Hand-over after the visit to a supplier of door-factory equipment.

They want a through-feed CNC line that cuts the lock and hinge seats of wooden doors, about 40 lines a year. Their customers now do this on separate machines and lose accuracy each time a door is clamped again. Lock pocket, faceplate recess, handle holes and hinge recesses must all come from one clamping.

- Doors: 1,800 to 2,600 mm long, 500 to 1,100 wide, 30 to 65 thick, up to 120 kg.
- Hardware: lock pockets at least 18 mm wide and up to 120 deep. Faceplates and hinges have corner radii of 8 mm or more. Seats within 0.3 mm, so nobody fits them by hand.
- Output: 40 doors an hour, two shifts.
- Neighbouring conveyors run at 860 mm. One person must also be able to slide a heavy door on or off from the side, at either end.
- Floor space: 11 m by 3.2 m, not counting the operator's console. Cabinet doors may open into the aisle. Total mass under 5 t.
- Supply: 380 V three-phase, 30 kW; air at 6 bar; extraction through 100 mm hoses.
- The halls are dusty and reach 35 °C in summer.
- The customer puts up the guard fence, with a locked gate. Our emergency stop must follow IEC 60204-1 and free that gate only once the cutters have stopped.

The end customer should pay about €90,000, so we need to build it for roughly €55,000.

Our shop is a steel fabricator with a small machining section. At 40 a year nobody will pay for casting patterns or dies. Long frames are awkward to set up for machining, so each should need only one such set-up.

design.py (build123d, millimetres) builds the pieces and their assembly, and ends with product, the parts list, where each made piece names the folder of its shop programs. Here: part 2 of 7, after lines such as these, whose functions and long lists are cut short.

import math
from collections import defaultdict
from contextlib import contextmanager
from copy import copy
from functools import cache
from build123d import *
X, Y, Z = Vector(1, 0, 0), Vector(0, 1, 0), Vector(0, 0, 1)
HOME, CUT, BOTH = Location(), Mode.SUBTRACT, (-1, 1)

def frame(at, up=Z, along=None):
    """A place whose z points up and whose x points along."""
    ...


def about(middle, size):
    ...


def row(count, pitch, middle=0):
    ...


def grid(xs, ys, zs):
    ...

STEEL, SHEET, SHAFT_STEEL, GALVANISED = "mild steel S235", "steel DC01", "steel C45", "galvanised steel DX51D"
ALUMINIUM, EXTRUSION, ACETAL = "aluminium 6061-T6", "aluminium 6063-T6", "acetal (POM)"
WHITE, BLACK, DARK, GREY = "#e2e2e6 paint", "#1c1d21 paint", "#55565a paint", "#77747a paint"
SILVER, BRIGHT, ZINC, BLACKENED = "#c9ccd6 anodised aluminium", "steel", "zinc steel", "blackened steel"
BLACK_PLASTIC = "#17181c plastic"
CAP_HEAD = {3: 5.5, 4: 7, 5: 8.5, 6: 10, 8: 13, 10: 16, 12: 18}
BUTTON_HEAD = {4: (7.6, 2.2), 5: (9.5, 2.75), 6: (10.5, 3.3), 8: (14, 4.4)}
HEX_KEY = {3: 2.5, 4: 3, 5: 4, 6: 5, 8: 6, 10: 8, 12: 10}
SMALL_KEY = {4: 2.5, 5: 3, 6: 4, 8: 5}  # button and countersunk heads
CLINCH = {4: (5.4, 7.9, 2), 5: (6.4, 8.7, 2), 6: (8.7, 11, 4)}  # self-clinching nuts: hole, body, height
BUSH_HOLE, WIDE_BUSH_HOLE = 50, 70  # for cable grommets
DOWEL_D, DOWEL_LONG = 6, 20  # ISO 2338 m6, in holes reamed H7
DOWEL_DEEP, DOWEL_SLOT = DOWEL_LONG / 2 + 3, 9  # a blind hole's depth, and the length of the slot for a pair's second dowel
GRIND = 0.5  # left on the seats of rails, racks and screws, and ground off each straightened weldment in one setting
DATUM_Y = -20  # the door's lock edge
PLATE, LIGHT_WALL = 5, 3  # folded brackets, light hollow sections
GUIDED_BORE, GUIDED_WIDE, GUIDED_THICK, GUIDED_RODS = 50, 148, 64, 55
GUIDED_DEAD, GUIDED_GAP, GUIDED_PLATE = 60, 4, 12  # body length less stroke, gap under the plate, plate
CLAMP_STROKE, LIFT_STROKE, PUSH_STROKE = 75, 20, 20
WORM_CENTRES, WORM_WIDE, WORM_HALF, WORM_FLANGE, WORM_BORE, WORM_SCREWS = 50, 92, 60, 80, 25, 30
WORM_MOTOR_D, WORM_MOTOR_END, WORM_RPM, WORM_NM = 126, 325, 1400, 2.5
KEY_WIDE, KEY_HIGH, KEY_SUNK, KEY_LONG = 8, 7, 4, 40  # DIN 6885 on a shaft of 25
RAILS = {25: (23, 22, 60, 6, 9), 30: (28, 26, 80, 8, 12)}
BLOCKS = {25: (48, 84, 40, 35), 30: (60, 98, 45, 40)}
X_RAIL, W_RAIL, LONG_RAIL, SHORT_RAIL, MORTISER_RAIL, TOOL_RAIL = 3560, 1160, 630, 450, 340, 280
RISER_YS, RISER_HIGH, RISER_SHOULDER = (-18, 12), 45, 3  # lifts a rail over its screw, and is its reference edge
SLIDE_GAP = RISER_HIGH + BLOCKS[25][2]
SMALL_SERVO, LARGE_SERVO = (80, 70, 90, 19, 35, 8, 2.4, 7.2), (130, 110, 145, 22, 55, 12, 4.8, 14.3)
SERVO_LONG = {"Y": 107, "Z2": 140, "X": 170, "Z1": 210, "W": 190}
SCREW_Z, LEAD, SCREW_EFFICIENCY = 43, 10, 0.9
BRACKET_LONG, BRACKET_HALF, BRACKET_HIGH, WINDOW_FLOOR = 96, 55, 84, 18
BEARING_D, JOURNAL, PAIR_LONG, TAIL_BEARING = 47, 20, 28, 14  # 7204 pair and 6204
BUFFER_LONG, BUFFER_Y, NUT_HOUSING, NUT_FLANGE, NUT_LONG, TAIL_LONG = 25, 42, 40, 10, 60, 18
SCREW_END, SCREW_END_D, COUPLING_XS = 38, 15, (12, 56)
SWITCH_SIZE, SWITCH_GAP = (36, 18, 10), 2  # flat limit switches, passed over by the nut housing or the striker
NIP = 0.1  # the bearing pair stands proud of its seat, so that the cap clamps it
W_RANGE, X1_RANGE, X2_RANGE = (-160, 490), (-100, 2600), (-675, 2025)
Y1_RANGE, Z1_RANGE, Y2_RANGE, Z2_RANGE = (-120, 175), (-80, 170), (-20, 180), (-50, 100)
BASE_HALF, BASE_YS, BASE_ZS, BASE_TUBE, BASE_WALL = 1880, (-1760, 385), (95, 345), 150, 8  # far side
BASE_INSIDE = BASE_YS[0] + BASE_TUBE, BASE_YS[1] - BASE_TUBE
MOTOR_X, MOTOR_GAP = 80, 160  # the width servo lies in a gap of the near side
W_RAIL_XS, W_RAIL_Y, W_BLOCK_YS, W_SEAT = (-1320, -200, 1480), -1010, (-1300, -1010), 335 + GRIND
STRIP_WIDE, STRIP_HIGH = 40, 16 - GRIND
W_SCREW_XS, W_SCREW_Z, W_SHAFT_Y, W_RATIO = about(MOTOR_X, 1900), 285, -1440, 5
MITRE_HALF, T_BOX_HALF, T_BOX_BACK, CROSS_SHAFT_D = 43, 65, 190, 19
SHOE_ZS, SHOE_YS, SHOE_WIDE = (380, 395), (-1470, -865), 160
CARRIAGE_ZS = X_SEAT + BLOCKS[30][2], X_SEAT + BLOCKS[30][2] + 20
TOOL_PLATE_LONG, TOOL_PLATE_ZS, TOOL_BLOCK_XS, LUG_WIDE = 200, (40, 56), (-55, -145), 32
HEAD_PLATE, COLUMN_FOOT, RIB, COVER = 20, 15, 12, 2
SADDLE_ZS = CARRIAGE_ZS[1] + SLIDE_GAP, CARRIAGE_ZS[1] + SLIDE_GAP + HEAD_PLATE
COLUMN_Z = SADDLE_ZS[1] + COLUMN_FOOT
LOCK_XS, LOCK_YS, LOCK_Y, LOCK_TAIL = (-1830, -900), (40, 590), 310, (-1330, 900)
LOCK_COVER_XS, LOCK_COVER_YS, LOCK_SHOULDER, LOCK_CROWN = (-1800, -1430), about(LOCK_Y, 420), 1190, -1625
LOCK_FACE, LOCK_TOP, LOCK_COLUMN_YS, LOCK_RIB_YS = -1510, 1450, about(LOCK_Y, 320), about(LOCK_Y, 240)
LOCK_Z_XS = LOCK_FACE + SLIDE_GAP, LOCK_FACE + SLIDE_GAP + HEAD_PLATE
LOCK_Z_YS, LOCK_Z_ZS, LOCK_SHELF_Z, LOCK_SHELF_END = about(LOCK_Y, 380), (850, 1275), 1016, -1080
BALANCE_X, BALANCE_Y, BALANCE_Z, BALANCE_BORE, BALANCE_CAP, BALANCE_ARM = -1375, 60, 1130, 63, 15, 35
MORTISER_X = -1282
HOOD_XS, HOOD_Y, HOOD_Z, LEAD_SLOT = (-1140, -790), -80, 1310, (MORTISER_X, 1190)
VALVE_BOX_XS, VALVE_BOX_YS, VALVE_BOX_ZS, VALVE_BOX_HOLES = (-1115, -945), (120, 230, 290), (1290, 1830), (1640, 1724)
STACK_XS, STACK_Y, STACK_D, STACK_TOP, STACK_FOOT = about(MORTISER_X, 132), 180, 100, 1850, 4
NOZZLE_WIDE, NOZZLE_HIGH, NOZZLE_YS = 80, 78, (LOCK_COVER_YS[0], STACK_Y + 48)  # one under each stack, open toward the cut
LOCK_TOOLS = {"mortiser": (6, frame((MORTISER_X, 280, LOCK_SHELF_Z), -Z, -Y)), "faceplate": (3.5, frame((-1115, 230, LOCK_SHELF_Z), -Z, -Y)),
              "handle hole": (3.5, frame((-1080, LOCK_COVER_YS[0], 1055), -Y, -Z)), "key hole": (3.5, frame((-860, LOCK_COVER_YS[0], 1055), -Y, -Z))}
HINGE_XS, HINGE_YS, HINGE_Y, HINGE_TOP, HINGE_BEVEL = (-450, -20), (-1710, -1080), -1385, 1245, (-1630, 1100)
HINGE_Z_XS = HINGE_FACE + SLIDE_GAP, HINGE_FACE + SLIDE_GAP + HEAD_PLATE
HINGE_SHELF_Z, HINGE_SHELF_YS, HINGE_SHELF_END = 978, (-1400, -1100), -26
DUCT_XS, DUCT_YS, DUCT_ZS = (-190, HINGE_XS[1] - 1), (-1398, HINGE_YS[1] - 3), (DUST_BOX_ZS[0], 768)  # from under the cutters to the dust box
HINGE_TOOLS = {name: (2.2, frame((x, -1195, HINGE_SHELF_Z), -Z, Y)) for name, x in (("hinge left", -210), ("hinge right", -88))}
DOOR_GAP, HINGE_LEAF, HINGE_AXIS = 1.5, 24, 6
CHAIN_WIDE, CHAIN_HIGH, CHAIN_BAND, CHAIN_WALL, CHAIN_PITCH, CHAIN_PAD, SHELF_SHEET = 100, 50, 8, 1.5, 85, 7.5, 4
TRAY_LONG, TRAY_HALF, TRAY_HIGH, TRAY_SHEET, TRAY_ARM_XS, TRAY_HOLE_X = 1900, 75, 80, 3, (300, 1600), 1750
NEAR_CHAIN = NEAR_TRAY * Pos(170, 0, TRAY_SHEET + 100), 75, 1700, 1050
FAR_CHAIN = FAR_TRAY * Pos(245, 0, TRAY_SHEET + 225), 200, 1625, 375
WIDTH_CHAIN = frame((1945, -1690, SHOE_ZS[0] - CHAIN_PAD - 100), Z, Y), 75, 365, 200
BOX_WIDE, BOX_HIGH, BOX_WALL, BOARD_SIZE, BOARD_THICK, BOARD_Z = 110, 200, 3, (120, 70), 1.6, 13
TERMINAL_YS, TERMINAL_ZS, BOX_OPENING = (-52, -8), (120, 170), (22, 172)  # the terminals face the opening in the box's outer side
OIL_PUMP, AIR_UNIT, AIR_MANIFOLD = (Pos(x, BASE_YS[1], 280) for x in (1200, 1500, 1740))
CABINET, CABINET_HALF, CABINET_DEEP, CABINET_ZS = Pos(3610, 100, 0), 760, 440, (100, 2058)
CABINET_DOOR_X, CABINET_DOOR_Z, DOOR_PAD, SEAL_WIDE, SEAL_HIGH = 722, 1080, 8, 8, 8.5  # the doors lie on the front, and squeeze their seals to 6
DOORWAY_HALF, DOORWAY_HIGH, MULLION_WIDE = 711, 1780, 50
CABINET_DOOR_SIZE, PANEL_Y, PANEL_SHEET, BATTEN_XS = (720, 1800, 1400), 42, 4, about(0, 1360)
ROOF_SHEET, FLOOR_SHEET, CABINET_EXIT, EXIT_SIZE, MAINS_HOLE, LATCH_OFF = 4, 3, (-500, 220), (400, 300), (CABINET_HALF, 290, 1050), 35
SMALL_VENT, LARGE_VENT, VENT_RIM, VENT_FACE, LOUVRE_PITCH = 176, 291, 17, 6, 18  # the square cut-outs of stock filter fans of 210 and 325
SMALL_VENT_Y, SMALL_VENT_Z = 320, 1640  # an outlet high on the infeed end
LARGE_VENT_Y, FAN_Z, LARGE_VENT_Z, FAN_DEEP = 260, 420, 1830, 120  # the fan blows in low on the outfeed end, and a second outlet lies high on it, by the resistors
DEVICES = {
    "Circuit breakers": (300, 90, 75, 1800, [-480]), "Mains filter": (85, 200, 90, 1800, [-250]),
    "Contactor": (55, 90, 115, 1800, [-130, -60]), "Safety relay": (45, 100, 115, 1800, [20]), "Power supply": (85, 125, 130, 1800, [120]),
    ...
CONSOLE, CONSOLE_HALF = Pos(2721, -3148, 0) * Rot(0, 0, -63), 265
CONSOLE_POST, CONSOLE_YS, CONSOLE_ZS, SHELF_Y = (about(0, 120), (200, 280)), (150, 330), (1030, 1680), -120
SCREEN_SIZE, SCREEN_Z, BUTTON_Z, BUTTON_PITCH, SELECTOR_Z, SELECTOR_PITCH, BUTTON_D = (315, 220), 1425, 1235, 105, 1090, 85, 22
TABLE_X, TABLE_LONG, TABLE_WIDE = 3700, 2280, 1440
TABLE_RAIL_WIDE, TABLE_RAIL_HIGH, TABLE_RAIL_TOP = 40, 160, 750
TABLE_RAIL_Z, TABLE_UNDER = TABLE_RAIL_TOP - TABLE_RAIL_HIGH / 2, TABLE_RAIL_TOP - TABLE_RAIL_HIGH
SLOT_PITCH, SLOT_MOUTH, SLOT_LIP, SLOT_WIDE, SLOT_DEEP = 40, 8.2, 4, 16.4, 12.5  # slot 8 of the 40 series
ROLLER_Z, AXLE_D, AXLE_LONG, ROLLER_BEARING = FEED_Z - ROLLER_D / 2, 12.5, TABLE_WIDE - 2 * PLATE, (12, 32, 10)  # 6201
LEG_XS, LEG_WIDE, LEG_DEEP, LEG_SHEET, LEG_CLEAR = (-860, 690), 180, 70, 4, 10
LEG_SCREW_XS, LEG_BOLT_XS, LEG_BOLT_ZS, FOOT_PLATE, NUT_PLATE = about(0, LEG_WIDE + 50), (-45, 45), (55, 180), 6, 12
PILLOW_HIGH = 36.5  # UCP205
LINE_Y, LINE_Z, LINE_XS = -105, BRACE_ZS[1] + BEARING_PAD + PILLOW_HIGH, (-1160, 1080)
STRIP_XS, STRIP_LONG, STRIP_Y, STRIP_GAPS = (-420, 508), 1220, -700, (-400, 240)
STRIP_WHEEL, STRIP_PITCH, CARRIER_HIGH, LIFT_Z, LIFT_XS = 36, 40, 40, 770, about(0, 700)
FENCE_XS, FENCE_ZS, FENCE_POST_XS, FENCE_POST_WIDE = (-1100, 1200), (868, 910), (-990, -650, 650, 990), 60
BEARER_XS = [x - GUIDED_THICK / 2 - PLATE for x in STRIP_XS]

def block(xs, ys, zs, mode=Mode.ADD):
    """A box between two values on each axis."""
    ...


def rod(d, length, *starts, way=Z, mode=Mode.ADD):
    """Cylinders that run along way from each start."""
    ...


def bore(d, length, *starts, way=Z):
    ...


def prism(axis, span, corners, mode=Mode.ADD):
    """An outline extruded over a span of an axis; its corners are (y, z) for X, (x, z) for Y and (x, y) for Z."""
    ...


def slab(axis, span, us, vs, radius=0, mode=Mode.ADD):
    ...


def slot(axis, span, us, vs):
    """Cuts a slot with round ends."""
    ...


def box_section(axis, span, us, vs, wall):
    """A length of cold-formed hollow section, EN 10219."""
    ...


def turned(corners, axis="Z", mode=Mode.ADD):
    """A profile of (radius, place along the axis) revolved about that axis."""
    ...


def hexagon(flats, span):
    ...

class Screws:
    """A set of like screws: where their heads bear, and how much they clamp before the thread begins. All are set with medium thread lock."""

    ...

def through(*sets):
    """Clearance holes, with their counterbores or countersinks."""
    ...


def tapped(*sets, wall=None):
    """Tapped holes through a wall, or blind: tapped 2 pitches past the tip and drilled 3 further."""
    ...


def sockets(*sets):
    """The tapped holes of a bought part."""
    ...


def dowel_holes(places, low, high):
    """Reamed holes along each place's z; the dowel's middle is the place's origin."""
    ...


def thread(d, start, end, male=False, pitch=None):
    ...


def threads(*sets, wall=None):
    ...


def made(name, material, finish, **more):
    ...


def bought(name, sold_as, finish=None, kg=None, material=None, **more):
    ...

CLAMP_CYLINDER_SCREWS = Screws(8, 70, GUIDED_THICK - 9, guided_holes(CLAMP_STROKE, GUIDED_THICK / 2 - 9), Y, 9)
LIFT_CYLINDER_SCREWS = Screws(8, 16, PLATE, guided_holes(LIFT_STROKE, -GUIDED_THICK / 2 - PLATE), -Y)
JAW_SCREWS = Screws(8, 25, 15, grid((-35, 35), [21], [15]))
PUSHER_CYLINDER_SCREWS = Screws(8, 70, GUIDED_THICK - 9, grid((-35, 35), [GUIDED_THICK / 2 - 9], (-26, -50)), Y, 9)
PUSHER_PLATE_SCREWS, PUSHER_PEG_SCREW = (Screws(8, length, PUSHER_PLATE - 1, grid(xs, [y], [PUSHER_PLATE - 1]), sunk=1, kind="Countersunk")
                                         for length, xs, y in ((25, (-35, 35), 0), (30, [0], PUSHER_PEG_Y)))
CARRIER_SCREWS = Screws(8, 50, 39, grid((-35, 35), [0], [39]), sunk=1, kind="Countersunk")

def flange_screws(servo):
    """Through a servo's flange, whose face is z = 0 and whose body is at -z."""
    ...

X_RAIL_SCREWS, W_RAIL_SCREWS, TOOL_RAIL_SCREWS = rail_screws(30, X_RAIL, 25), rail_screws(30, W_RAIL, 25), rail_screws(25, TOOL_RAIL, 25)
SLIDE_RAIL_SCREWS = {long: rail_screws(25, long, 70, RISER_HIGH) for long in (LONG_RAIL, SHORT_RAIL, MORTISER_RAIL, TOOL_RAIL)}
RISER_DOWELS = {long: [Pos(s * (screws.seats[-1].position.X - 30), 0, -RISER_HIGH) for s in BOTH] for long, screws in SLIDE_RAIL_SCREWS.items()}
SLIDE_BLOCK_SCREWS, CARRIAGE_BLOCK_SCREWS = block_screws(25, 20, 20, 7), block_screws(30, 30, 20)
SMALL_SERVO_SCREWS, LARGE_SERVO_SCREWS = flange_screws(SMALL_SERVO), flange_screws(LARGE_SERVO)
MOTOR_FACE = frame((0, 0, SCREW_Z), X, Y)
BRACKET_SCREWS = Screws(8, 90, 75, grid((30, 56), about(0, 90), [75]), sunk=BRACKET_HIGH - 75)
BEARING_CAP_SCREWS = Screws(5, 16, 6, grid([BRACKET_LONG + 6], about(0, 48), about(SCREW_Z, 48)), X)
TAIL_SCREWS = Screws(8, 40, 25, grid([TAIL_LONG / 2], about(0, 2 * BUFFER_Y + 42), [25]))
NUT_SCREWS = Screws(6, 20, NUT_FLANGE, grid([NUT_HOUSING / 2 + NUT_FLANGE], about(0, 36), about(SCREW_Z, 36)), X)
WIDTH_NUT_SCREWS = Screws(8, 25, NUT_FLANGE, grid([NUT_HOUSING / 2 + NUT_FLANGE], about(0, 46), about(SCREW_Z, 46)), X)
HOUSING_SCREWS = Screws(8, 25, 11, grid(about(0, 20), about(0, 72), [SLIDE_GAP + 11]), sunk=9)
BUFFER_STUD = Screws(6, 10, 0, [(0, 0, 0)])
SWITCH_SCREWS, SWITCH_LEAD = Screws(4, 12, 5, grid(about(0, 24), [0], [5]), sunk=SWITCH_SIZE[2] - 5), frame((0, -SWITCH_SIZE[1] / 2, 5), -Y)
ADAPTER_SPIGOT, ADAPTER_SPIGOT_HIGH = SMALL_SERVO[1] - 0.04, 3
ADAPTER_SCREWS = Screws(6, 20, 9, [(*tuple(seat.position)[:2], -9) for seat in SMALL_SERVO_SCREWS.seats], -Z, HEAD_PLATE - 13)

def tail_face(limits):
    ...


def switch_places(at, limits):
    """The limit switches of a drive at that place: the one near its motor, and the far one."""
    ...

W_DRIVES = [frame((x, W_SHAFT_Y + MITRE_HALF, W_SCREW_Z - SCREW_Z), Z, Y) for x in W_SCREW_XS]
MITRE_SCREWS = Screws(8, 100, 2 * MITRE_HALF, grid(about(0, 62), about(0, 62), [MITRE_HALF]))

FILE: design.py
class Feed:
    """A spindle's air slide. name, kind: those of its plate and lug, and of its rail and cylinder; rise: its rail's riser; side: its cylinder's place across it;
    cylinder: bore, rod, rod end, width, height; lug: its ends along x; held: how far behind the cylinder's front its rear screws stand."""

    def __init__(self, name, kind, rise, rail, stroke, side, cylinder, lug, held, screw):
        self.name, self.kind, self.rise, self.rail, self.stroke, self.side, self.lug = name, kind, rise, rail, stroke, side, lug
        self.bore, self.rod, self.rod_end, self.wide, self.high = cylinder
        self.xs, self.axis = (lug[0] - 16 - stroke - 60, lug[0] - 16), Pos(0, side, self.high / 2)
        self.rail_place = Pos((sum(TOOL_BLOCK_XS) + stroke) / 2, 0, rise)
        self.rail_screws = SLIDE_RAIL_SCREWS[rail] if rise else TOOL_RAIL_SCREWS
        self.cylinder_screws = Screws(screw, 5 * math.ceil(self.high / 5) + 5, self.high, grid((self.xs[1] - held, self.xs[1] - 8), about(side, self.wide - 2 * screw - 2), [self.high]))
        self.lug_screws = Screws(screw + 1, 20, 9, grid([sum(lug) / 2], about(side, 18), [TOOL_PLATE_ZS[0] + 9]), sunk=7)
        self.sold_as = f"block air cylinder {self.bore} x {stroke} with reed switches"


# The lock head's rails stand on risers: with any one tool at its full depth, the idle ones and the cover clear the door and the clamps.
# The mortiser is held out with 750 N, and draws back 127 behind the face spindles' axes.
LOCK_FEED, HINGE_FEED = (Feed(name, "Tool", rise, TOOL_RAIL, 100, 43, (25, 10, 8, 32, 36), (-14, 0), 152, 4) for name, rise in (("Lock", RISER_HIGH), ("Hinge", 0)))
MORTISER_FEED = Feed("Mortiser", "Mortiser", RISER_HIGH, MORTISER_RAIL, 150, -58, (40, 16, 12, 64, 52), (-136, -106), 58, 5)
FEEDS = {**dict.fromkeys(LOCK_TOOLS, LOCK_FEED), **dict.fromkeys(HINGE_TOOLS, HINGE_FEED), "mortiser": MORTISER_FEED}
TOOL_PLACES = {tool: at for tool, (_, at) in {**LOCK_TOOLS, **HINGE_TOOLS}.items()}


def carrier_screws(*tools):
    """What these tools' slides screw into their carrier."""
    return [screws for tool in tools for screws in (FEEDS[tool].rail_screws.at(TOOL_PLACES[tool] * FEEDS[tool].rail_place), FEEDS[tool].cylinder_screws.at(TOOL_PLACES[tool]))]


def carrier_dowels(*tools):
    return [TOOL_PLACES[tool] * FEEDS[tool].rail_place * spot for tool in tools for spot in RISER_DOWELS[FEEDS[tool].rail]]


SHELF_DOWELS, FRONT_DOWELS = carrier_dowels("mortiser", "faceplate"), carrier_dowels("handle hole", "key hole")
FOOT_DOWELS = {"Lock": [Pos(x, LOCK_Y + y, SADDLE_ZS[1]) for x, y in ((-1650, -60), (-1482, 0))], "Hinge": [Pos(x, HINGE_Y + y, SADDLE_ZS[1]) for x, y in ((-422, 0), (-345, 55))]}


def edge_screws(points, up):
    """Sunk in one plate, into the edge of another; points lie on the first plate's outer face."""
    return Screws(8, 30, 11, [Vector(point) - up * 9 for point in points], up, 9)


LOCK_FOOT_SCREWS = Screws(10, 30, COLUMN_FOOT, grid((-1690, -1570), about(LOCK_Y, 160), [COLUMN_Z]) + grid([-1480], about(LOCK_Y, 80), [COLUMN_Z]))
HINGE_FOOT_SCREWS = Screws(10, 30, COLUMN_FOOT, grid([-422], about(HINGE_Y, 70), [COLUMN_Z]) + grid([-330], about(HINGE_Y, 190), [COLUMN_Z]))
LOCK_SHELF_SCREWS = edge_screws(grid([LOCK_Z_XS[0]], row(3, 100, 360), [LOCK_SHELF_Z + 10]), -X)
LOCK_SIDE_SCREWS = [(edge_screws(grid([sum(LOCK_Z_XS) / 2], [y], row(3, 90, 1160)), up), edge_screws(grid((MORTISER_X, -1160, -1100), [y], [LOCK_SHELF_Z + 10]), up))
                    for y, up in zip(LOCK_COVER_YS, (-Y, Y))]
HINGE_SHELF_SCREWS = edge_screws(grid([HINGE_Z_XS[0]], row(3, 45, -1325), [HINGE_SHELF_Z + 10]), -X)
GUSSET_SCREWS = edge_screws(grid([HINGE_Z_XS[0]], [HINGE_SHELF_YS[0] + 10], (1025, 1075)), -X), edge_screws([(-135, HINGE_SHELF_YS[0] + 10, HINGE_SHELF_Z)], -Z)
BALANCE_LUGS = [Pos(BALANCE_X, y, BALANCE_Z) * Rot(0, 0, turn) for y, turn in zip(LOCK_COVER_YS, (180, 0))]
BALANCE_CYLINDERS = [lug * Pos(0, BALANCE_Y, LOCK_TOP + HEAD_PLATE - BALANCE_Z) for lug in BALANCE_LUGS]
BALANCE_LUG_SCREWS = Screws(8, 40, 25, grid([0], [25], (60, 110)), Y)
BALANCE_SCREWS = Screws(8, 30, HEAD_PLATE, grid(about(0, 56.5), about(0, 56.5), [-HEAD_PLATE]), -Z)  # ISO 21287, bore 63
HOOD_SCREWS = Screws(5, 25, HEAD_PLATE, grid((HOOD_XS[0] + 14, HOOD_XS[1] - 14), [LOCK_Z_YS[0]], (1335, 1415)), Y)
VALVE_BOX_SCREWS = Screws(6, 12, COVER, grid(about(sum(VALVE_BOX_XS) / 2, 110), [VALVE_BOX_YS[0] + COVER], (1320, 1410)), Y, kind="Button")
VALVE_LID_SCREWS = [Screws(5, 10, COVER, grid([x + s * COVER], [VALVE_BOX_YS[1] - 12], (1340, 1780)), X * s, kind="Button") for x, s in zip(VALVE_BOX_XS, BOTH)]
LOCK_ISLAND = frame((sum(VALVE_BOX_XS) / 2, VALVE_BOX_YS[0] + COVER, 1640), -X, Z)
HINGE_ISLAND = frame((-235, HINGE_YS[0] + COVER, 1020), Z, X)
STACK_SCREWS = Screws(6, 16, STACK_FOOT, grid(about(MORTISER_X, 36), about(STACK_Y, 96), [LOCK_SHELF_Z + HEAD_PLATE + STACK_FOOT]))
NOZZLES = [Pos(x, 0, LOCK_SHELF_Z) for x in STACK_XS]
NOZZLE_SCREWS = Screws(5, 12, COVER, grid(about(0, 50), [NOZZLE_YS[1] + 16], [-COVER]), -Z, kind="Button")
DUCT_SCREWS = Screws(6, 12, COVER, grid((DUCT_XS[0] + 25, DUCT_XS[1] - 40), [DUCT_YS[1]], [CARRIAGE_ZS[0] + 10]), Y, kind="Button")
PROBE = Pos(-1230, LOCK_COVER_YS[0], 1065)  # its pin meets the thinnest door, on top or at the edge, before Z1 meets its lower switch
PROBE_SCREWS = Screws(5, 25, 12, grid([0], [-12], about(0, 30)), -Y)
LOCK_COVER_SCREWS = [Screws(6, 12, COVER, grid((-1680, -1520), [y], [SADDLE_ZS[0] + 10]), up, kind="Button") for y, up in zip(LOCK_COVER_YS, (-Y, Y))]
HINGE_COVER_SCREWS = [Screws(6, 12, COVER, grid([x + s * COVER], (-1660, -1115), [CARRIAGE_ZS[0] + 11]), X * s, kind="Button") for x, s in zip(HINGE_XS, BOTH)]
LEAF_SCREWS = [Screws(5, 12, HINGE_AXIS, grid([15 * s], [-HINGE_AXIS], about(0, 38)), -Y, kind="Button") for s in BOTH]
HANDLE_SCREWS = Screws(4, 8, 3, grid([0], [-3], about(0, 140)), -Y, kind="Button")
CATCH_SCREWS = Screws(4, 8, COVER, grid([16], [0], about(0, 30)), -Y, kind="Button")
TRAY_SCREWS = Screws(5, 10, TRAY_SHEET, grid([0], about(0, 120), [TRAY_SHEET]), kind="Button")
BOX_SCREWS = Screws(5, 12, BOX_WALL, grid(about(0, 140), [0], [BOX_WALL]))
BOARD_SCREWS = Screws(3, 8, BOARD_THICK, grid(row(3, BOARD_SIZE[0] / 2 - 5), about(0, BOARD_SIZE[1] - 10), [BOARD_Z + BOARD_THICK]))
TERMINAL_SCREWS = Screws(4, 12, BOX_WALL, grid(about(0, 110), [-BOX_WIDE / 2], [sum(TERMINAL_ZS) / 2]), -Y, kind="Button")
MAST = FAR_CHAIN[0] * Pos(FAR_CHAIN[3] - 30, 0, 0)
MAST_SCREWS = Screws(8, 20, PLATE, grid(about(MAST.position.X, 44), [MAST.position.Y - 95], [CARRIAGE_ZS[1] + PLATE]))
MANIFOLD_SCREWS = Screws(5, 12, 5, grid(about(0, 74), [0], [5]))
SERVICE_SCREWS = Screws(6, 12, 3, grid(about(0, 150), [3], [0]), Y, kind="Button")


def lid_screws(long):
    return Screws(4, 12, BOX_WALL, grid(about(0, long - 14), about(0, BOX_WIDE - 14), [BOX_HIGH + BOX_WALL]))


def box_cover_screws(long):
    return Screws(4, 10, BOX_WALL, grid(about(0, long - 22), [BOX_WIDE / 2 + BOX_WALL], (20, 160)), Y, kind="Button")


CHAIN_END_YS = about(0, 60)


def chain_screws(chain, plate):
    """Down through its fixed end, and through a plate of that thickness into its moving end."""
    at, radius, lower, upper = chain
    rim = radius + CHAIN_HIGH / 2
    return (Screws(6, 12, 2, grid([lower - 30], CHAIN_END_YS, [2 - rim]), kind="Button"),
            Screws(6, plate + 10 + (plate == PLATE), plate, grid([upper - 30], CHAIN_END_YS, [rim + CHAIN_PAD + plate])))


CHAINS = {"Hinge chain": (NEAR_CHAIN, HEAD_PLATE), "Lock chain": (FAR_CHAIN, PLATE), "Width chain": (WIDTH_CHAIN, SHOE_ZS[1] - SHOE_ZS[0])}
CHAIN_SCREWS = {name: [screws.at(chain[0]) for screws in chain_screws(chain, plate)] for name, (chain, plate) in CHAINS.items()}

CABINET_DOORS = [frame((s * CABINET_DOOR_X, CABINET_DEEP + DOOR_PAD, CABINET_DOOR_Z), Z * s, X * -s) for s in BOTH]
MULLION = frame((0, CABINET_DEEP, CABINET_DOOR_Z), Z, X)
MULLION_ENDS = HOME, Rot(0, 180, 0)
MULLION_SCREWS = Screws(4, 8, COVER, grid(about(0, 34), [0], [DOORWAY_HIGH / 2 - 14]), Y, kind="Button")
PANEL_SCREWS = Screws(6, 16, PANEL_SHEET, grid(BATTEN_XS, [PANEL_Y + PANEL_SHEET], row(3, 760, 1160)), Y)
FAN = frame((CABINET_HALF, LARGE_VENT_Y, FAN_Z), X, Y)
VENTS = {"Outlet filter": (SMALL_VENT, frame((-CABINET_HALF, SMALL_VENT_Y, SMALL_VENT_Z), -X, Y)), "Filter fan": (LARGE_VENT, FAN),
         "Large outlet filter": (LARGE_VENT, frame((CABINET_HALF, LARGE_VENT_Y, LARGE_VENT_Z), X, Y))}
VENT_SCREWS = {hole: Screws(4, 12, VENT_FACE, grid(about(0, hole + 16), about(0, hole + 16), [VENT_FACE])) for hole in (SMALL_VENT, LARGE_VENT)}
ISOLATOR, ENTRY = frame((CABINET_HALF, 260, 1400), X, Y), Pos(*CABINET_EXIT, CABINET_ZS[0] + FLOOR_SHEET)
ISOLATOR_SCREWS, ENTRY_SCREWS = Screws(5, 12, 5, grid(about(0, 160), about(0, 320), [5])), Screws(5, 12, 5, grid(about(0, 300), about(0, EXIT_SIZE[1] + 20), [5]))
LATCHES = [frame((0, CABINET_DEEP + DOOR_PAD, CABINET_DOOR_Z), Y, X * s) * Pos(0, CABINET_DOOR_SIZE[1] / 2 + LATCH_OFF, 0) for s in BOTH]  # above and below where the doors meet
LATCH_SCREWS = Screws(4, 8, 3, grid(about(0, 48), [0], [3]), kind="Button")
EYES = [Pos(x, y, CABINET_ZS[1] + ROOF_SHEET) * Rot(0, 0, 90) for x, y, _ in grid(about(0, 2 * CABINET_HALF - 70), (35, CABINET_DEEP - 35), [0])]
DEVICE_PLACES = {name: [Pos(x, PANEL_Y + PANEL_SHEET, size[3]) for x in size[4]] for name, size in DEVICES.items()}


def device_screws(name):
    wide, high = DEVICES[name][:2]
    return Screws(4, 10, 5, [(s * (wide / 2 - 12), 5, s * (high / 2 + 10)) for s in BOTH], Y)


CONSOLE_FACE = CONSOLE_YS[0] - COVER
CONSOLE_SCREWS = Screws(5, 10, COVER, grid(about(0, 2 * CONSOLE_HALF - 30), [CONSOLE_FACE], (CONSOLE_ZS[0] + 16, CONSOLE_ZS[1] - 16)), -Y, kind="Button")
SCREEN = Pos(0, CONSOLE_FACE, SCREEN_Z)
SCREEN_SCREWS = Screws(4, 8, COVER, grid(about(0, SCREEN_SIZE[0] - 14), [COVER], about(0, SCREEN_SIZE[1] - 40)), Y, kind="Button")
BUTTONS = [frame((x, CONSOLE_FACE, BUTTON_Z), -Y, X) for x in row(3, BUTTON_PITCH)]
SELECTORS = [frame((x, CONSOLE_FACE, SELECTOR_Z), -Y, X) for x in row(3, SELECTOR_PITCH)]


def slot_screws(points, up):
    return Screws(8, 16, PLATE, points, up)


BRACKET_SCREW = slot_screws([(0, -TABLE_RAIL_WIDE / 2, PLATE)], Z)
AXLE_SCREW = Screws(8, 16, PLATE, [(0, 0, ROLLER_Z - TABLE_RAIL_TOP)], Y, kind="Button")
LEG_SCREWS = slot_screws(grid(LEG_SCREW_XS, [-TABLE_RAIL_WIDE / 2], [TABLE_UNDER - PLATE]), -Z)
LEG_BOLTS = Screws(12, 25, LEG_SHEET + FOOT_PLATE, grid(LEG_BOLT_XS, [0], LEG_BOLT_ZS), Y)
CROSS_HALF, CROSS_SCREW_X = TABLE_WIDE / 2 - TABLE_RAIL_WIDE, 30
CROSS_SCREWS = [slot_screws(grid([CROSS_SCREW_X], [s * (CROSS_HALF - PLATE)], about(0, 3 * SLOT_PITCH)), Y * -s) for s in BOTH]
PILLOW_SCREWS = Screws(10, 25, 15, grid([0], about(0, 105), [15 - PILLOW_HIGH]))
STRIP_SCREWS = Screws(5, 12, 2, grid(STRIP_GAPS, [0], [CARRIER_HIGH + 2]))
POST_SCREWS = slot_screws(grid([0], [PLATE], [TABLE_RAIL_Z + k * SLOT_PITCH for k in (0.5, 1.5)]), Y)
FENCE_SCREW = Screws(8, 16, PLATE, [(0, PLATE, sum(FENCE_ZS) / 2)], Y)
FENCE_CELLS = [frame((x, DATUM_Y / 2, sum(FENCE_ZS) / 2), Z, X) * Pos(s * 9, 0, 0) for x, s in zip(FENCE_XS, BOTH)]
FENCE_CELL_SCREWS = [Screws(4, 25, 18, grid([s * 9], [0], about(0, 26)), X * s) for s in BOTH]
STATION_SCREWS = slot_screws(grid(about(0, 96), [PLATE], [0]), Y)
MOTOR_PLATE_SCREWS = Screws(8, 20, PLATE, grid([BEARER_XS[1] - PLATE], about(LINE_Y - 20, 60), (625, 700)), -X)
LIFT_PLACE = Pos(GUIDED_THICK / 2 + PLATE, STRIP_Y + TABLE_WIDE / 2, LIFT_Z - TABLE_RAIL_Z) * Rot(0, 0, -90)


# ---------------------------------------------------------------- Fasteners and bearings

def key_socket(flats, top, depth):
    with BuildSketch(Plane.XY.offset(top)) as socket:
        RegularPolygon(flats / 2, 6, major_radius=False)
    extrude(socket.sketch, amount=-depth, mode=CUT)


@cache
def make_cap_screw(d, length):
    with BuildPart() as part:
        turned([(0, -length), (d / 2, -length), (d / 2, 0), (CAP_HEAD[d] / 2, 0), (CAP_HEAD[d] / 2, d), (0, d)])
        key_socket(HEX_KEY[d], d, 0.55 * d)
    return part.part


@cache
def make_button_screw(d, length):
    across, high = BUTTON_HEAD[d]
    with BuildPart() as part:
        turned([(0, -length), (d / 2, -length), (d / 2, 0), (across / 2, 0), (across / 2, 0.3 * high), (0.4 * d, high), (0, high)])
        key_socket(SMALL_KEY[d], high, 0.6 * high)
    return part.part


@cache
def make_countersunk_screw(d, length):
    with BuildPart() as part:
        turned([(0, -length), (d / 2, -length), (d / 2, -0.62 * d), (1.12 * d, 0), (0, 0)])
        key_socket(SMALL_KEY[d], 0, 0.4 * d)
    return part.part


@bought("Dowel", f"ISO2338 {DOWEL_D}x{DOWEL_LONG}")
def make_dowel():
    rim, lead = DOWEL_D / 2, DOWEL_D / 10
    with BuildPart() as part:
        turned([(0, 0), (rim - lead, 0), (rim, lead), (rim, DOWEL_LONG - lead), (rim - lead, DOWEL_LONG), (0, DOWEL_LONG)])
    return part.part


def nut(d, flats, high):
    with BuildPart() as part:
        hexagon(flats, (0, high))
        bore(d, high)
    return part.part


@bought("Nut M12", "ISO4032 M12")
def make_nut_m12():
    return nut(12, 18, 10.8)


@bought("Lock nut M8", "ISO7040 M8")
def make_lock_nut_m8():
    with BuildPart() as part:
        hexagon(13, (0, 6.8))
        rod(12, 9.2)
        bore(8, 9.2)
    return part.part


def clinch_nut(d):
    shank, body, high = CLINCH[d]
    with BuildPart() as part:
        turned([(d / 2, -0.9), (shank / 2, -0.9), (shank / 2, 0), (body / 2, 0), (body / 2, high), (d / 2, high)])
    return part.part


@bought("Clinch nut M4", "CLINCH M4")
def make_clinch_nut_m4():
    return clinch_nut(4)


@bought("Clinch nut M5", "CLINCH M5")
def make_clinch_nut_m5():
    return clinch_nut(5)


@bought("Clinch nut M6", "CLINCH M6")
def make_clinch_nut_m6():
    return clinch_nut(6)


@bought("Earth stud", "weld-on earth boss 30 with stud M6, ring lug and lock nut", BRIGHT, material=STEEL)
def make_earth_stud():  # boss, stud, lug and nut as one
    with BuildPart() as part:
        turned([(0, 0), (15, 0), (15, 5), (3, 5), (3, 16), (0, 16)])
        hexagon(10, (5, 11))
    return part.part

def grommet(hole, sheet=2):
    """Its flange lies on z = 0, and its barb snaps in behind the sheet."""
    seat, inside = hole / 2 - 0.1, hole / 2 - 2
    with BuildPart() as part:
        turned([(inside, -sheet - 5), (seat - 0.5, -sheet - 5), (seat + 0.7, -sheet - 0.2), (seat, -sheet - 0.2), (seat, 0), (seat + 4, 0), (seat + 4, 3), (inside, 3, 2)])
        with PolarLocations(seat, 8):
            Box(6, 2, sheet + 5, align=(Align.CENTER, Align.CENTER, Align.MAX), mode=CUT)
    return part.part


@bought("Grommet", "snap-in cable grommet for a hole of 50", BLACK_PLASTIC, material="PA6")
def make_grommet():
    return grommet(BUSH_HOLE)


@bought("Wide grommet", "snap-in cable grommet for a hole of 70", BLACK_PLASTIC, material="PA6")
def make_wide_grommet():
    return grommet(WIDE_BUSH_HOLE, 3)


def ring(outside, inside, width):
    with BuildPart() as part:
        rod(outside, width)
        bore(inside, width)
    return part.part


def race(d, bearing_d, width, inner):
    """One ring of a ball bearing, with the balls drawn as a bead on the inner one."""
    play, middle = 0 if inner else 0.05, (d + bearing_d) / 4 - 2.5
    rim = d / 2 if inner else bearing_d / 2
    with BuildPart() as part:
        turned([(rim, 0), *((middle + out + play, width * share) for out, share in ((0, 0), (0, 0.25), (2, 0.5), (0, 0.75), (0, 1))), (rim, width)])
    return part.part


def key(width, high, length):
    """A parallel key, DIN 6885 A, along x on z = 0."""
    with BuildPart() as part:
        slab("Z", (0, high), about(0, length), about(0, width), width / 2)
    return part.part


# ---------------------------------------------------------------- Guided cylinders and gearmotors

def guided_body(stroke, holes, screws):
    top = -GUIDED_PLATE - GUIDED_GAP
    foot = top - GUIDED_DEAD - stroke
    with BuildPart() as part:
        slab("Z", (foot, top), about(0, GUIDED_WIDE), about(0, GUIDED_THICK), 5)
        bore(GUIDED_BORE, stroke + 20, (0, 0, foot + 15))
        bore(20, top - foot - 15, (0, 0, foot + 15))
        bore(20, top - foot, *grid((-GUIDED_RODS, GUIDED_RODS), [0], [foot]))
        holes(screws)
    return part.part


def guided_slide(stroke, screws):
    piston = -GUIDED_PLATE - GUIDED_GAP - GUIDED_DEAD - stroke + 15
    with BuildPart() as part:
        slab("Z", (-GUIDED_PLATE, 0), about(0, GUIDED_WIDE - 2), about(0, GUIDED_THICK - 2), 5)
        rod(19.9, -piston, *grid((-GUIDED_RODS, 0, GUIDED_RODS), [0], [piston]))
        rod(GUIDED_BORE - 0.1, 20, (0, 0, piston))
        sockets(screws)
    return part.part


@bought("Clamp cylinder", "guided air cylinder 50 x 75 with reed switches", SILVER, 3.0)
def make_clamp_cylinder():
    return guided_body(CLAMP_STROKE, through, CLAMP_CYLINDER_SCREWS)


@bought("Clamp piston", "guided air cylinder 50 x 75 with reed switches", BRIGHT, 1.9, threads=threads(JAW_SCREWS))
def make_clamp_piston():
    return guided_slide(CLAMP_STROKE, JAW_SCREWS)


@bought("Lift cylinder", "guided air cylinder 50 x 20 with reed switches", SILVER, 1.8, threads=threads(LIFT_CYLINDER_SCREWS))
def make_lift_cylinder():
    return guided_body(LIFT_STROKE, sockets, LIFT_CYLINDER_SCREWS)


@bought("Lift piston", "guided air cylinder 50 x 20 with reed switches", BRIGHT, 1.4, threads=threads(CARRIER_SCREWS))
def make_lift_piston():
    return guided_slide(LIFT_STROKE, CARRIER_SCREWS)


@bought("Pusher cylinder", "guided air cylinder 50 x 20 with reed switches", SILVER, 1.8)
def make_pusher_cylinder():
    return guided_body(PUSH_STROKE, through, PUSHER_CYLINDER_SCREWS)


@bought("Pusher piston", "guided air cylinder 50 x 20 with reed switches", BRIGHT, 1.4, threads=threads(PUSHER_PLATE_SCREWS))
def make_pusher_piston():
    return guided_slide(PUSH_STROKE, PUSHER_PLATE_SCREWS)


def worm_case(screws):
    """The output runs along z; the worm lies at +x, and the motor hangs toward -y."""
    middle = WORM_WIDE / 2
    with BuildPart() as part:
        slab("Z", (6, WORM_WIDE - 6), (-WORM_HALF, WORM_CENTRES + 34), about(0, 2 * WORM_HALF), 14)
        rod(104, WORM_WIDE)
        rod(70, WORM_FLANGE, (WORM_CENTRES, 0, middle), way=-Y)
        rod(WORM_MOTOR_D, 16, (WORM_CENTRES, -WORM_FLANGE, middle), way=-Y)
        rod(WORM_MOTOR_D - 22, WORM_MOTOR_END - WORM_FLANGE - 10, (WORM_CENTRES, -WORM_FLANGE, middle), way=-Y)
        with Locations(frame((WORM_CENTRES, -175, middle), Y)):
            with PolarLocations(WORM_MOTOR_D / 2 - 9, 20):
                Box(12, 3, 130)  # cooling ribs
        rod(WORM_MOTOR_D - 6, 80, (WORM_CENTRES, 80 - WORM_MOTOR_END, middle), way=-Y)  # fan cowl
        slab("Y", (-205, -120), about(WORM_CENTRES, 76), (middle + 50, middle + 95), 6)  # terminal box
        turned([(0, 0), (20, 0), (20, 30), (38, 30), (38, 62), (20, 62), (20, WORM_WIDE - 3), (30, WORM_WIDE - 3), (30, WORM_WIDE), (0, WORM_WIDE)], mode=CUT)
        sockets(screws)
    return part.part


def worm_wheel(start=1):
    """The hollow output, from that place on z."""
    inside, end = WORM_BORE / 2, WORM_WIDE - 1
    turned([(inside, start), (19.95, start), (19.95, 30.05), (37.5, 30.05), (37.5, 61.95), (19.95, 61.95), (19.95, end), (inside, end)])


@bought("Key", "parallel key DIN 6885 A 8 x 7 x 40", BRIGHT, material=SHAFT_STEEL)
def make_key():
    return key(KEY_WIDE, KEY_HIGH, KEY_LONG)


def keyway(*places):
    """Cuts the seat of a key that lies in that place."""
    with Locations(*places):
        add(make_key(), mode=CUT)


# ---------------------------------------------------------------- Rails and blocks

def rail_shape(size, play=0):
    wide, high = RAILS[size][0] / 2 + play, RAILS[size][1]
    side = [(wide, 0), (wide, 0.3 * high), (wide - 3, 0.3 * high + 3), (wide - 3, 0.7 * high - 3), (wide, 0.7 * high), (wide, high + play)]
    return side + [(-y, z) for y, z in reversed(side)]


def profile_rail(size, long, screws):
    with BuildPart() as part:
        prism("X", about(0, long), rail_shape(size))
        through(screws)
    return part.part


def guide_block(size, screws):
    wide, long, high, _ = BLOCKS[size]
    with BuildPart() as part:
        block(about(0, long - 26), about(0, wide), (6, high))
        block(about(0, long), about(0, wide - 2), (6, high - 1))  # end caps with wipers
        prism("X", about(0, long), rail_shape(size, 0.05), CUT)
        sockets(screws)
    return part.part


GUIDE_25, GUIDE_30 = "linear guide HGH25, profile rail with block", "linear guide HGH30, profile rail with block"


@bought("X rail", GUIDE_30, BRIGHT, 15.9, "bearing steel 100Cr6")
def make_x_rail():
    return profile_rail(30, X_RAIL, X_RAIL_SCREWS)


@bought("Width rail", GUIDE_30, BRIGHT, 5.2, "bearing steel 100Cr6")
def make_width_rail():
    return profile_rail(30, W_RAIL, W_RAIL_SCREWS)


@bought("Lock slide rail", GUIDE_25, BRIGHT, 2.0, "bearing steel 100Cr6")
def make_lock_slide_rail():
    return profile_rail(25, LONG_RAIL, SLIDE_RAIL_SCREWS[LONG_RAIL])


@bought("Hinge slide rail", GUIDE_25, BRIGHT, 1.45, "bearing steel 100Cr6")
def make_hinge_slide_rail():
    return profile_rail(25, SHORT_RAIL, SLIDE_RAIL_SCREWS[SHORT_RAIL])


@bought("Mortiser rail", GUIDE_25, BRIGHT, 1.1, "bearing steel 100Cr6")
def make_mortiser_rail():
    return profile_rail(25, MORTISER_RAIL, SLIDE_RAIL_SCREWS[MORTISER_RAIL])


@bought("Tool rail", GUIDE_25, BRIGHT, 0.9, "bearing steel 100Cr6")
def make_tool_rail():
    return profile_rail(25, TOOL_RAIL, TOOL_RAIL_SCREWS)


@bought("Guide block 25", GUIDE_25, BRIGHT, 0.51, "bearing steel 100Cr6", threads=threads(SLIDE_BLOCK_SCREWS))
def make_guide_block_25():
    return guide_block(25, SLIDE_BLOCK_SCREWS)


@bought("Guide block 30", GUIDE_30, BRIGHT, 0.88, "bearing steel 100Cr6", threads=threads(CARRIAGE_BLOCK_SCREWS))
def make_guide_block_30():
    return guide_block(30, CARRIAGE_BLOCK_SCREWS)


def riser(long):
    """It stands on two dowels, one in a reamed hole and one in a slot, and the rail is pushed against its shoulder."""
    (back, front), edge, (fixed, floating) = RISER_YS, -RAILS[25][0] / 2, RISER_DOWELS[long]
    with BuildPart() as part:
        prism("X", about(0, long), [(back, -RISER_HIGH), (front, -RISER_HIGH), (front, 0), (edge, 0), (edge, RISER_SHOULDER), (back, RISER_SHOULDER)])
        through(SLIDE_RAIL_SCREWS[long])
        dowel_holes([fixed], 0, DOWEL_DEEP)
        slot("Z", (-RISER_HIGH, DOWEL_DEEP - RISER_HIGH), about(floating.position.X, DOWEL_SLOT), about(0, DOWEL_D))
    return part.part


@made("Lock rail riser", STEEL, BLACKENED)
def make_lock_rail_riser():
    return riser(LONG_RAIL)


@made("Tool rail riser", STEEL, ZINC)
def make_tool_rail_riser():
    return riser(TOOL_RAIL)


@made("Mortiser rail riser", STEEL, ZINC)
def make_mortiser_rail_riser():
    return riser(MORTISER_RAIL)


@made("Hinge rail riser", STEEL, BLACKENED)
def make_hinge_rail_riser():
    return riser(SHORT_RAIL)


# ---------------------------------------------------------------- Servos

def servo_plugs(servo, long):
    """Where the power and the encoder lead leave a servo, at its +x side."""
    return [(servo[0] / 2 + 14, 0, z) for z in (-long + 50, -long + 18)]


def servo_case(servo, long):
    flange, spigot, _, shaft, _, thick = servo[:6]
    half, waist = flange / 2, flange * 0.3
    with BuildPart() as part:
        slab("Z", (-thick, 0), (-half, half), (-half, half), 5)
        rod(spigot - 0.04, 3)
        quarter = [(half, waist), (waist, waist + 1), (waist - 1, half)]
        body = [*quarter, *((-x, y) for x, y in reversed(quarter))]
        prism("Z", (34 - long, -thick), body + [(-x, -y) for x, y in body])
        rod(flange - 6, 34, (0, 0, -long))  # encoder cover
        rod(22, 20, *servo_plugs(servo, long), way=-X)
        turned([(0, 40 - long), (0.3 * flange, 40 - long), (0.3 * flange, -12), (shaft / 2 + 0.05, -12), (shaft / 2 + 0.05, 3), (0, 3)], mode=CUT)
        through(flange_screws(servo))
    return part.part


def servo_rotor(servo, long):
    drum, shaft = 0.3 * servo[0] - 0.5, servo[3] / 2
    with BuildPart() as part:
        turned([(0, 40.05 - long), (drum, 40.05 - long), (drum, -12.05), (shaft, -12.05), (shaft, servo[4] - 1), (shaft - 1, servo[4]), (0, servo[4])])
    return part.part


SERVO_NAMES = {
    "Y": "AC servo motor 750 W 2.4 N m 3000 rpm, absolute encoder",
    "Z2": "AC servo motor 750 W 2.4 N m 3000 rpm, absolute encoder, 24 V brake 3.2 N m",
    "X": "AC servo motor 1.5 kW 4.8 N m 3000 rpm, absolute encoder",
    "Z1": "AC servo motor 1.5 kW 4.8 N m 3000 rpm, absolute encoder, 24 V brake 12 N m",
    "W": "AC servo motor 1.5 kW 4.8 N m 3000 rpm, absolute encoder, 24 V brake 8 N m",
}


@bought("Y servo", SERVO_NAMES["Y"], BLACK, 1.8)
def make_y_servo():
    return servo_case(SMALL_SERVO, SERVO_LONG["Y"])


@bought("Y servo rotor", SERVO_NAMES["Y"], BRIGHT, 0.6)
def make_y_servo_rotor():
    return servo_rotor(SMALL_SERVO, SERVO_LONG["Y"])


@bought("Z2 servo", SERVO_NAMES["Z2"], BLACK, 2.4)
def make_z2_servo():
    return servo_case(SMALL_SERVO, SERVO_LONG["Z2"])


@bought("Z2 servo rotor", SERVO_NAMES["Z2"], BRIGHT, 0.7)
def make_z2_servo_rotor():
    return servo_rotor(SMALL_SERVO, SERVO_LONG["Z2"])


@bought("X servo", SERVO_NAMES["X"], BLACK, 5.4)
def make_x_servo():
    return servo_case(LARGE_SERVO, SERVO_LONG["X"])


@bought("X servo rotor", SERVO_NAMES["X"], BRIGHT, 1.8)
def make_x_servo_rotor():
    return servo_rotor(LARGE_SERVO, SERVO_LONG["X"])


@bought("Z1 servo", SERVO_NAMES["Z1"], BLACK, 6.9)
def make_z1_servo():
    return servo_case(LARGE_SERVO, SERVO_LONG["Z1"])


@bought("Z1 servo rotor", SERVO_NAMES["Z1"], BRIGHT, 2.0)
def make_z1_servo_rotor():
    return servo_rotor(LARGE_SERVO, SERVO_LONG["Z1"])


@bought("W servo", SERVO_NAMES["W"], BLACK, 6.4)
def make_w_servo():
    return servo_case(LARGE_SERVO, SERVO_LONG["W"])


@bought("W servo rotor", SERVO_NAMES["W"], BRIGHT, 2.0)
def make_w_servo_rotor():
    return servo_rotor(LARGE_SERVO, SERVO_LONG["W"])


# ---------------------------------------------------------------- Ball screw drives

def ball_screw(d, limits):
    """Along x, with its ends machined for the coupling, the M20 x 1 locknut and both bearings."""
    end, seat = tail_face(limits) + (TAIL_LONG - TAIL_BEARING) / 2, JOURNAL / 2
    with BuildPart() as part:
        turned([(0, SCREW_END), (SCREW_END_D / 2, SCREW_END), (SCREW_END_D / 2, COUPLING_XS[1]), (seat, COUPLING_XS[1]), (seat, BRACKET_LONG),
                (12.5, BRACKET_LONG), (12.5, BRACKET_LONG + 7), *([(d / 2, BRACKET_LONG + 8), (d / 2, end - 6), (12.5, end - 5)] if d > 25 else []),
                (12.5, end), (seat, end), (seat, end + TAIL_BEARING), (0, end + TAIL_BEARING)], "X")
    return part.part


LOCKNUT_THREAD = [thread(JOURNAL, (COUPLING_XS[1], 0, 0), (BRACKET_LONG - PAIR_LONG + 1, 0, 0), True, 1)]
SCREW_25, SCREW_32, LEFT_SCREW_32 = (f"{kind} with flanged nut" for kind in ("ball screw 25 x 10", "ball screw 32 x 10", "left-hand ball screw 32 x 10"))


@bought("Y1 ball screw", SCREW_25, BRIGHT, material=SHAFT_STEEL, threads=LOCKNUT_THREAD)
def make_y1_ball_screw():
    return ball_screw(25, Y1_RANGE)


@bought("Z1 ball screw", SCREW_25, BRIGHT, material=SHAFT_STEEL, threads=LOCKNUT_THREAD)
def make_z1_ball_screw():
    return ball_screw(25, Z1_RANGE)


@bought("Y2 ball screw", SCREW_25, BRIGHT, material=SHAFT_STEEL, threads=LOCKNUT_THREAD)
def make_y2_ball_screw():
    return ball_screw(25, Y2_RANGE)


@bought("Z2 ball screw", SCREW_25, BRIGHT, material=SHAFT_STEEL, threads=LOCKNUT_THREAD)
def make_z2_ball_screw():
    return ball_screw(25, Z2_RANGE)


@bought("W ball screw", SCREW_32, BRIGHT, material=SHAFT_STEEL, threads=LOCKNUT_THREAD)
def make_w_ball_screw():
    return ball_screw(32, W_RANGE)


@bought("W left-hand ball screw", LEFT_SCREW_32, BRIGHT, material=SHAFT_STEEL, threads=LOCKNUT_THREAD)
def make_w_left_hand_ball_screw():  # the two mitre boxes face each other, and so turn their screws opposite ways
    return ball_screw(32, W_RANGE)


def ball_nut(d, body, flange, flats, screws):
    """DIN 69051, about the middle of its housing; flats: the room that its flange keeps to in y and z."""
    face = NUT_HOUSING / 2
    with BuildPart() as part:
        rod(flange, NUT_FLANGE, (face, 0, SCREW_Z), way=X)
        block(about(face, 2 * NUT_FLANGE), about(0, flats[0]), about(SCREW_Z, flats[1]), Mode.INTERSECT)
        rod(body - 0.04, NUT_LONG - NUT_FLANGE, (face, 0, SCREW_Z), way=-X)
        bore(d + 0.1, NUT_LONG, (face + NUT_FLANGE, 0, SCREW_Z), way=-X)
        through(screws)
    return part.part


@bought("Ball nut 25", SCREW_25, BRIGHT, 0.45, "bearing steel 100Cr6")
def make_ball_nut_25():
    return ball_nut(25, 40, 62, (64, 48), NUT_SCREWS)


@bought("Ball nut 32", SCREW_32, BRIGHT, 0.75, "bearing steel 100Cr6")
def make_ball_nut_32():
    return ball_nut(32, 50, 80, (62, 82), WIDTH_NUT_SCREWS)


@bought("Left-hand ball nut 32", LEFT_SCREW_32, BRIGHT, 0.75, "bearing steel 100Cr6")
def make_left_hand_ball_nut_32():
    return make_ball_nut_32()


def seat_bore(d, start, end):
    """A bore along the screw's axis, with a lead-in at its start."""
    way = math.copysign(1, end - start)
    with Locations(frame((start, 0, SCREW_Z), X * way)):
        Cylinder(d / 2, abs(end - start), align=(Align.CENTER, Align.CENTER, Align.MIN), mode=CUT)
        Cone(d / 2 + 0.5, d / 2, 0.5, align=(Align.CENTER, Align.CENTER, Align.MIN), mode=CUT)


def nut_housing(body, zs, flange_screws, top_screws):
    with BuildPart() as part:
        block(about(0, NUT_HOUSING), about(0, 100), zs)
        seat_bore(body, NUT_HOUSING / 2, -NUT_HOUSING / 2)
        tapped(flange_screws, top_screws)
    return part.part


@made("Nut housing", ALUMINIUM, "black anodised aluminium")
def make_nut_housing():
    return nut_housing(40, (SWITCH_SIZE[2] + SWITCH_GAP, SLIDE_GAP), NUT_SCREWS, HOUSING_SCREWS)


BRACKET_BUFFER, TAIL_BUFFER = frame((BRACKET_LONG, BUFFER_Y, SCREW_Z), X), frame((0, BUFFER_Y, SCREW_Z), -X)


@made("Screw bracket", ALUMINIUM, "black anodised aluminium")
def make_screw_bracket():
    shoulder = BRACKET_LONG - PAIR_LONG + NIP
    with BuildPart() as part:
        block((0, BRACKET_LONG), about(0, 2 * BRACKET_HALF), (0, BRACKET_HIGH))
        seat_bore(SMALL_SERVO[1], 0, 4)  # the servo's spigot
        bore(54, BRACKET_LONG - PAIR_LONG - 6, (0, 0, SCREW_Z), way=X)
        bore(40, BRACKET_LONG, (0, 0, SCREW_Z), way=X)
        seat_bore(BEARING_D, BRACKET_LONG, shoulder)
        slab("Z", (SCREW_Z + WINDOW_FLOOR, BRACKET_HIGH), (12, 56), about(0, 32), 8, CUT)  # reaches the coupling's screws
        through(BRACKET_SCREWS)
        tapped(SMALL_SERVO_SCREWS.at(MOTOR_FACE), BEARING_CAP_SCREWS, BUFFER_STUD.at(BRACKET_BUFFER))
    return part.part


@made("Servo adapter", ALUMINIUM, "black anodised aluminium")
def make_servo_adapter():  # it centres a large servo on the screw bracket's own seat
    with BuildPart() as part:
        block(about(0, LARGE_SERVO[0]), about(0, LARGE_SERVO[0]), (-HEAD_PLATE, 0))
        rod(ADAPTER_SPIGOT, ADAPTER_SPIGOT_HIGH)
        bore(LARGE_SERVO[1], 4, (0, 0, -HEAD_PLATE))
        bore(54, HEAD_PLATE + ADAPTER_SPIGOT_HIGH, (0, 0, -HEAD_PLATE))
        through(ADAPTER_SCREWS)
        tapped(LARGE_SERVO_SCREWS.at(Pos(0, 0, -HEAD_PLATE)), wall=HEAD_PLATE)
    return part.part


@made("Bearing cap", STEEL, BLACKENED)
def make_bearing_cap():
    with BuildPart() as part:
        slab("X", (BRACKET_LONG, BRACKET_LONG + 6), about(0, 64), about(SCREW_Z, 64), 8)
        bore(34, 6, (BRACKET_LONG, 0, SCREW_Z), way=X)
        through(BEARING_CAP_SCREWS)
    return part.part


@made("Tail housing", ALUMINIUM, "black anodised aluminium")
def make_tail_housing():
    foot, wall = BUFFER_Y + 30, BUFFER_Y + 12
    with BuildPart() as part:
        prism("X", (0, TAIL_LONG), [(-foot, 0), (foot, 0), (foot, 25), (wall, 25, 0), (wall, 74), (-wall, 74), (-wall, 25), (-foot, 25)])
        seat_bore(BEARING_D, 0, TAIL_LONG)
        through(TAIL_SCREWS)
        tapped(BUFFER_STUD.at(TAIL_BUFFER), wall=TAIL_LONG)
    return part.part


BEARING_PAIR = "angular contact ball bearing 7204, back-to-back pair"


@bought("Fixed bearing inner ring", BEARING_PAIR, BRIGHT, 0.08)
def make_fixed_bearing_inner_ring():
    with BuildPart() as part:
        turned([(10, 0), (14.3, 0), (14.3, 3), (17, 7), (14.3, 11), (14.3, 17), (17, 21), (14.3, 25), (14.3, PAIR_LONG), (10, PAIR_LONG)])
    return part.part


@bought("Fixed bearing outer ring", BEARING_PAIR, BRIGHT, 0.14)
def make_fixed_bearing_outer_ring():
    with BuildPart() as part:
        rim = BEARING_D / 2
        turned([(rim, 0), (14.35, 0), (14.35, 3), (17.05, 7), (14.35, 11), (14.35, 17), (17.05, 21), (14.35, 25), (14.35, PAIR_LONG), (rim, PAIR_LONG)])
    return part.part


@bought("Bearing 6204 inner ring", "BEARING 6204")
def make_bearing_6204_inner_ring():
    return race(JOURNAL, BEARING_D, TAIL_BEARING, True)


@bought("Bearing 6204 outer ring", "BEARING 6204")
def make_bearing_6204_outer_ring():
    return race(JOURNAL, BEARING_D, TAIL_BEARING, False)


@bought("Locknut", "precision locknut M20 x 1", BLACKENED, 0.04, SHAFT_STEEL, threads=[thread(JOURNAL, (0, 0, 0), (0, 0, 10), pitch=1)])
def make_locknut():
    with BuildPart() as part:
        turned([(10, 0), (14, 0), (14, 1), (16, 1), (16, 10), (10, 10)])
        with PolarLocations(16, 4):
            Box(4, 4, 20, mode=CUT)
    return part.part


def coupling(first, second):
    """A disc coupling with slit clamping hubs, along z."""
    long = COUPLING_XS[1] - COUPLING_XS[0] - 1
    with BuildPart() as part:
        turned([(first / 2, 0), (20, 0), (20, 18), (17, 18), (17, 25), (20, 25), (20, long), (second / 2, long), (second / 2, 24), (first / 2, 24)])
        for hub in ((0, 16), (long - 16, long)):
            block((0, 20), about(0, 1.5), hub, CUT)
    return part.part


@bought("Coupling 19 to 15", "disc coupling 40 with clamp hubs, bores 19 and 15", SILVER, 0.13, ALUMINIUM)
def make_coupling_19():
    return coupling(SMALL_SERVO[3], SCREW_END_D)


@bought("Coupling 22 to 15", "disc coupling 40 with clamp hubs, bores 22 and 15", SILVER, 0.12, ALUMINIUM)
def make_coupling_22():
    return coupling(LARGE_SERVO[3], SCREW_END_D)


@bought("Buffer", "polyurethane buffer 16 x 25 with M6 stud", "#d08a2a plastic", 0.01, "TPU", threads=[thread(6, (0, 0, 0), (0, 0, -10), True)])
def make_buffer():
    with BuildPart() as part:
        turned([(0, -10), (3, -10), (3, 0), (8, 0), (8, BUFFER_LONG, 2), (0, BUFFER_LONG)])
    return part.part


@bought("Limit switch", "flat inductive proximity switch 36 x 18 x 10, range 5 on all metals, 24 V PNP, normally closed", "#d9b21c plastic", 0.03)
def make_limit_switch():
    long, wide, high = SWITCH_SIZE
    with BuildPart() as part:
        slab("Z", (0, high), about(0, long), about(0, wide), 2)
        through(SWITCH_SCREWS)
    return part.part


# ---------------------------------------------------------------- Base

def base_side(xs, y, *screws):
    with BuildPart() as part:
        box_section("X", xs, (y, y + BASE_TUBE), BASE_ZS, BASE_WALL)
        tapped(*screws, wall=BASE_WALL)
    return part.part


BASE_CAP_XS = -BASE_HALF, MOTOR_X - MOTOR_GAP / 2 - BASE_WALL, MOTOR_X + MOTOR_GAP / 2, BASE_HALF - BASE_WALL


@made("Base infeed side", STEEL, WHITE)
def make_base_infeed_side():
    return base_side((BASE_CAP_XS[0] + BASE_WALL, BASE_CAP_XS[1]), BASE_YS[0])


@made("Base outfeed side", STEEL, WHITE)
def make_base_outfeed_side():
    return base_side((BASE_CAP_XS[2] + BASE_WALL, BASE_CAP_XS[3]), BASE_YS[0])


@made("Base far side", STEEL, WHITE)
def make_base_far_side():
    return base_side((BASE_CAP_XS[0] + BASE_WALL, BASE_CAP_XS[3]), BASE_INSIDE[1], SERVICE_SCREWS.at(AIR_UNIT, AIR_MANIFOLD, OIL_PUMP))


@made("Base cap", STEEL, WHITE)
def make_base_cap():
    with BuildPart() as part:
        slab("X", (0, BASE_WALL), (0, BASE_TUBE), BASE_ZS, 2 * BASE_WALL)
    return part.part


@made("Motor bridge", STEEL, WHITE)
def make_motor_bridge():
    with BuildPart() as part:
        box_section("X", about(MOTOR_X, MOTOR_GAP), (BASE_YS[0], BASE_INSIDE[0]), (BASE_ZS[0], BASE_ZS[0] + 100), BASE_WALL)
    return part.part


def cross_member(top, high, wide=BASE_TUBE):
    box_section("Y", BASE_INSIDE, about(0, wide), (top - high, top), BASE_WALL)


@made("Base end", STEEL, WHITE)
def make_base_end():
    with BuildPart() as part:
        cross_member(BASE_ZS[1], BASE_ZS[1] - BASE_ZS[0])
    return part.part


@made("Rail bearer", STEEL, WHITE)
def make_rail_bearer():
    with BuildPart() as part:
        cross_member(W_SEAT - STRIP_HIGH, 200)
        bore(25, BASE_TUBE, (-BASE_TUBE / 2, W_SHAFT_Y, W_SCREW_Z), way=X)  # a cross shaft passes the middle one
    return part.part


def mitre_place(at):
    return at * Pos(-MITRE_HALF, 0, SCREW_Z)


@made("Screw bearer", STEEL, WHITE)
def make_screw_bearer():  # its top is ground with the rails' strips
    at, top = Pos(-W_SCREW_XS[0], 0, 0) * W_DRIVES[0], W_SCREW_Z - SCREW_Z
    with BuildPart() as part:
        cross_member(top + GRIND, 100, 200)
        block(about(0, 200), BASE_INSIDE, (top, top + GRIND), CUT)
        tapped(BRACKET_SCREWS.at(at), TAIL_SCREWS.at(at * Pos(tail_face(W_RANGE), 0, 0)), MITRE_SCREWS.at(mitre_place(at)), SWITCH_SCREWS.at(*switch_places(at, W_RANGE)), wall=BASE_WALL)
    return part.part
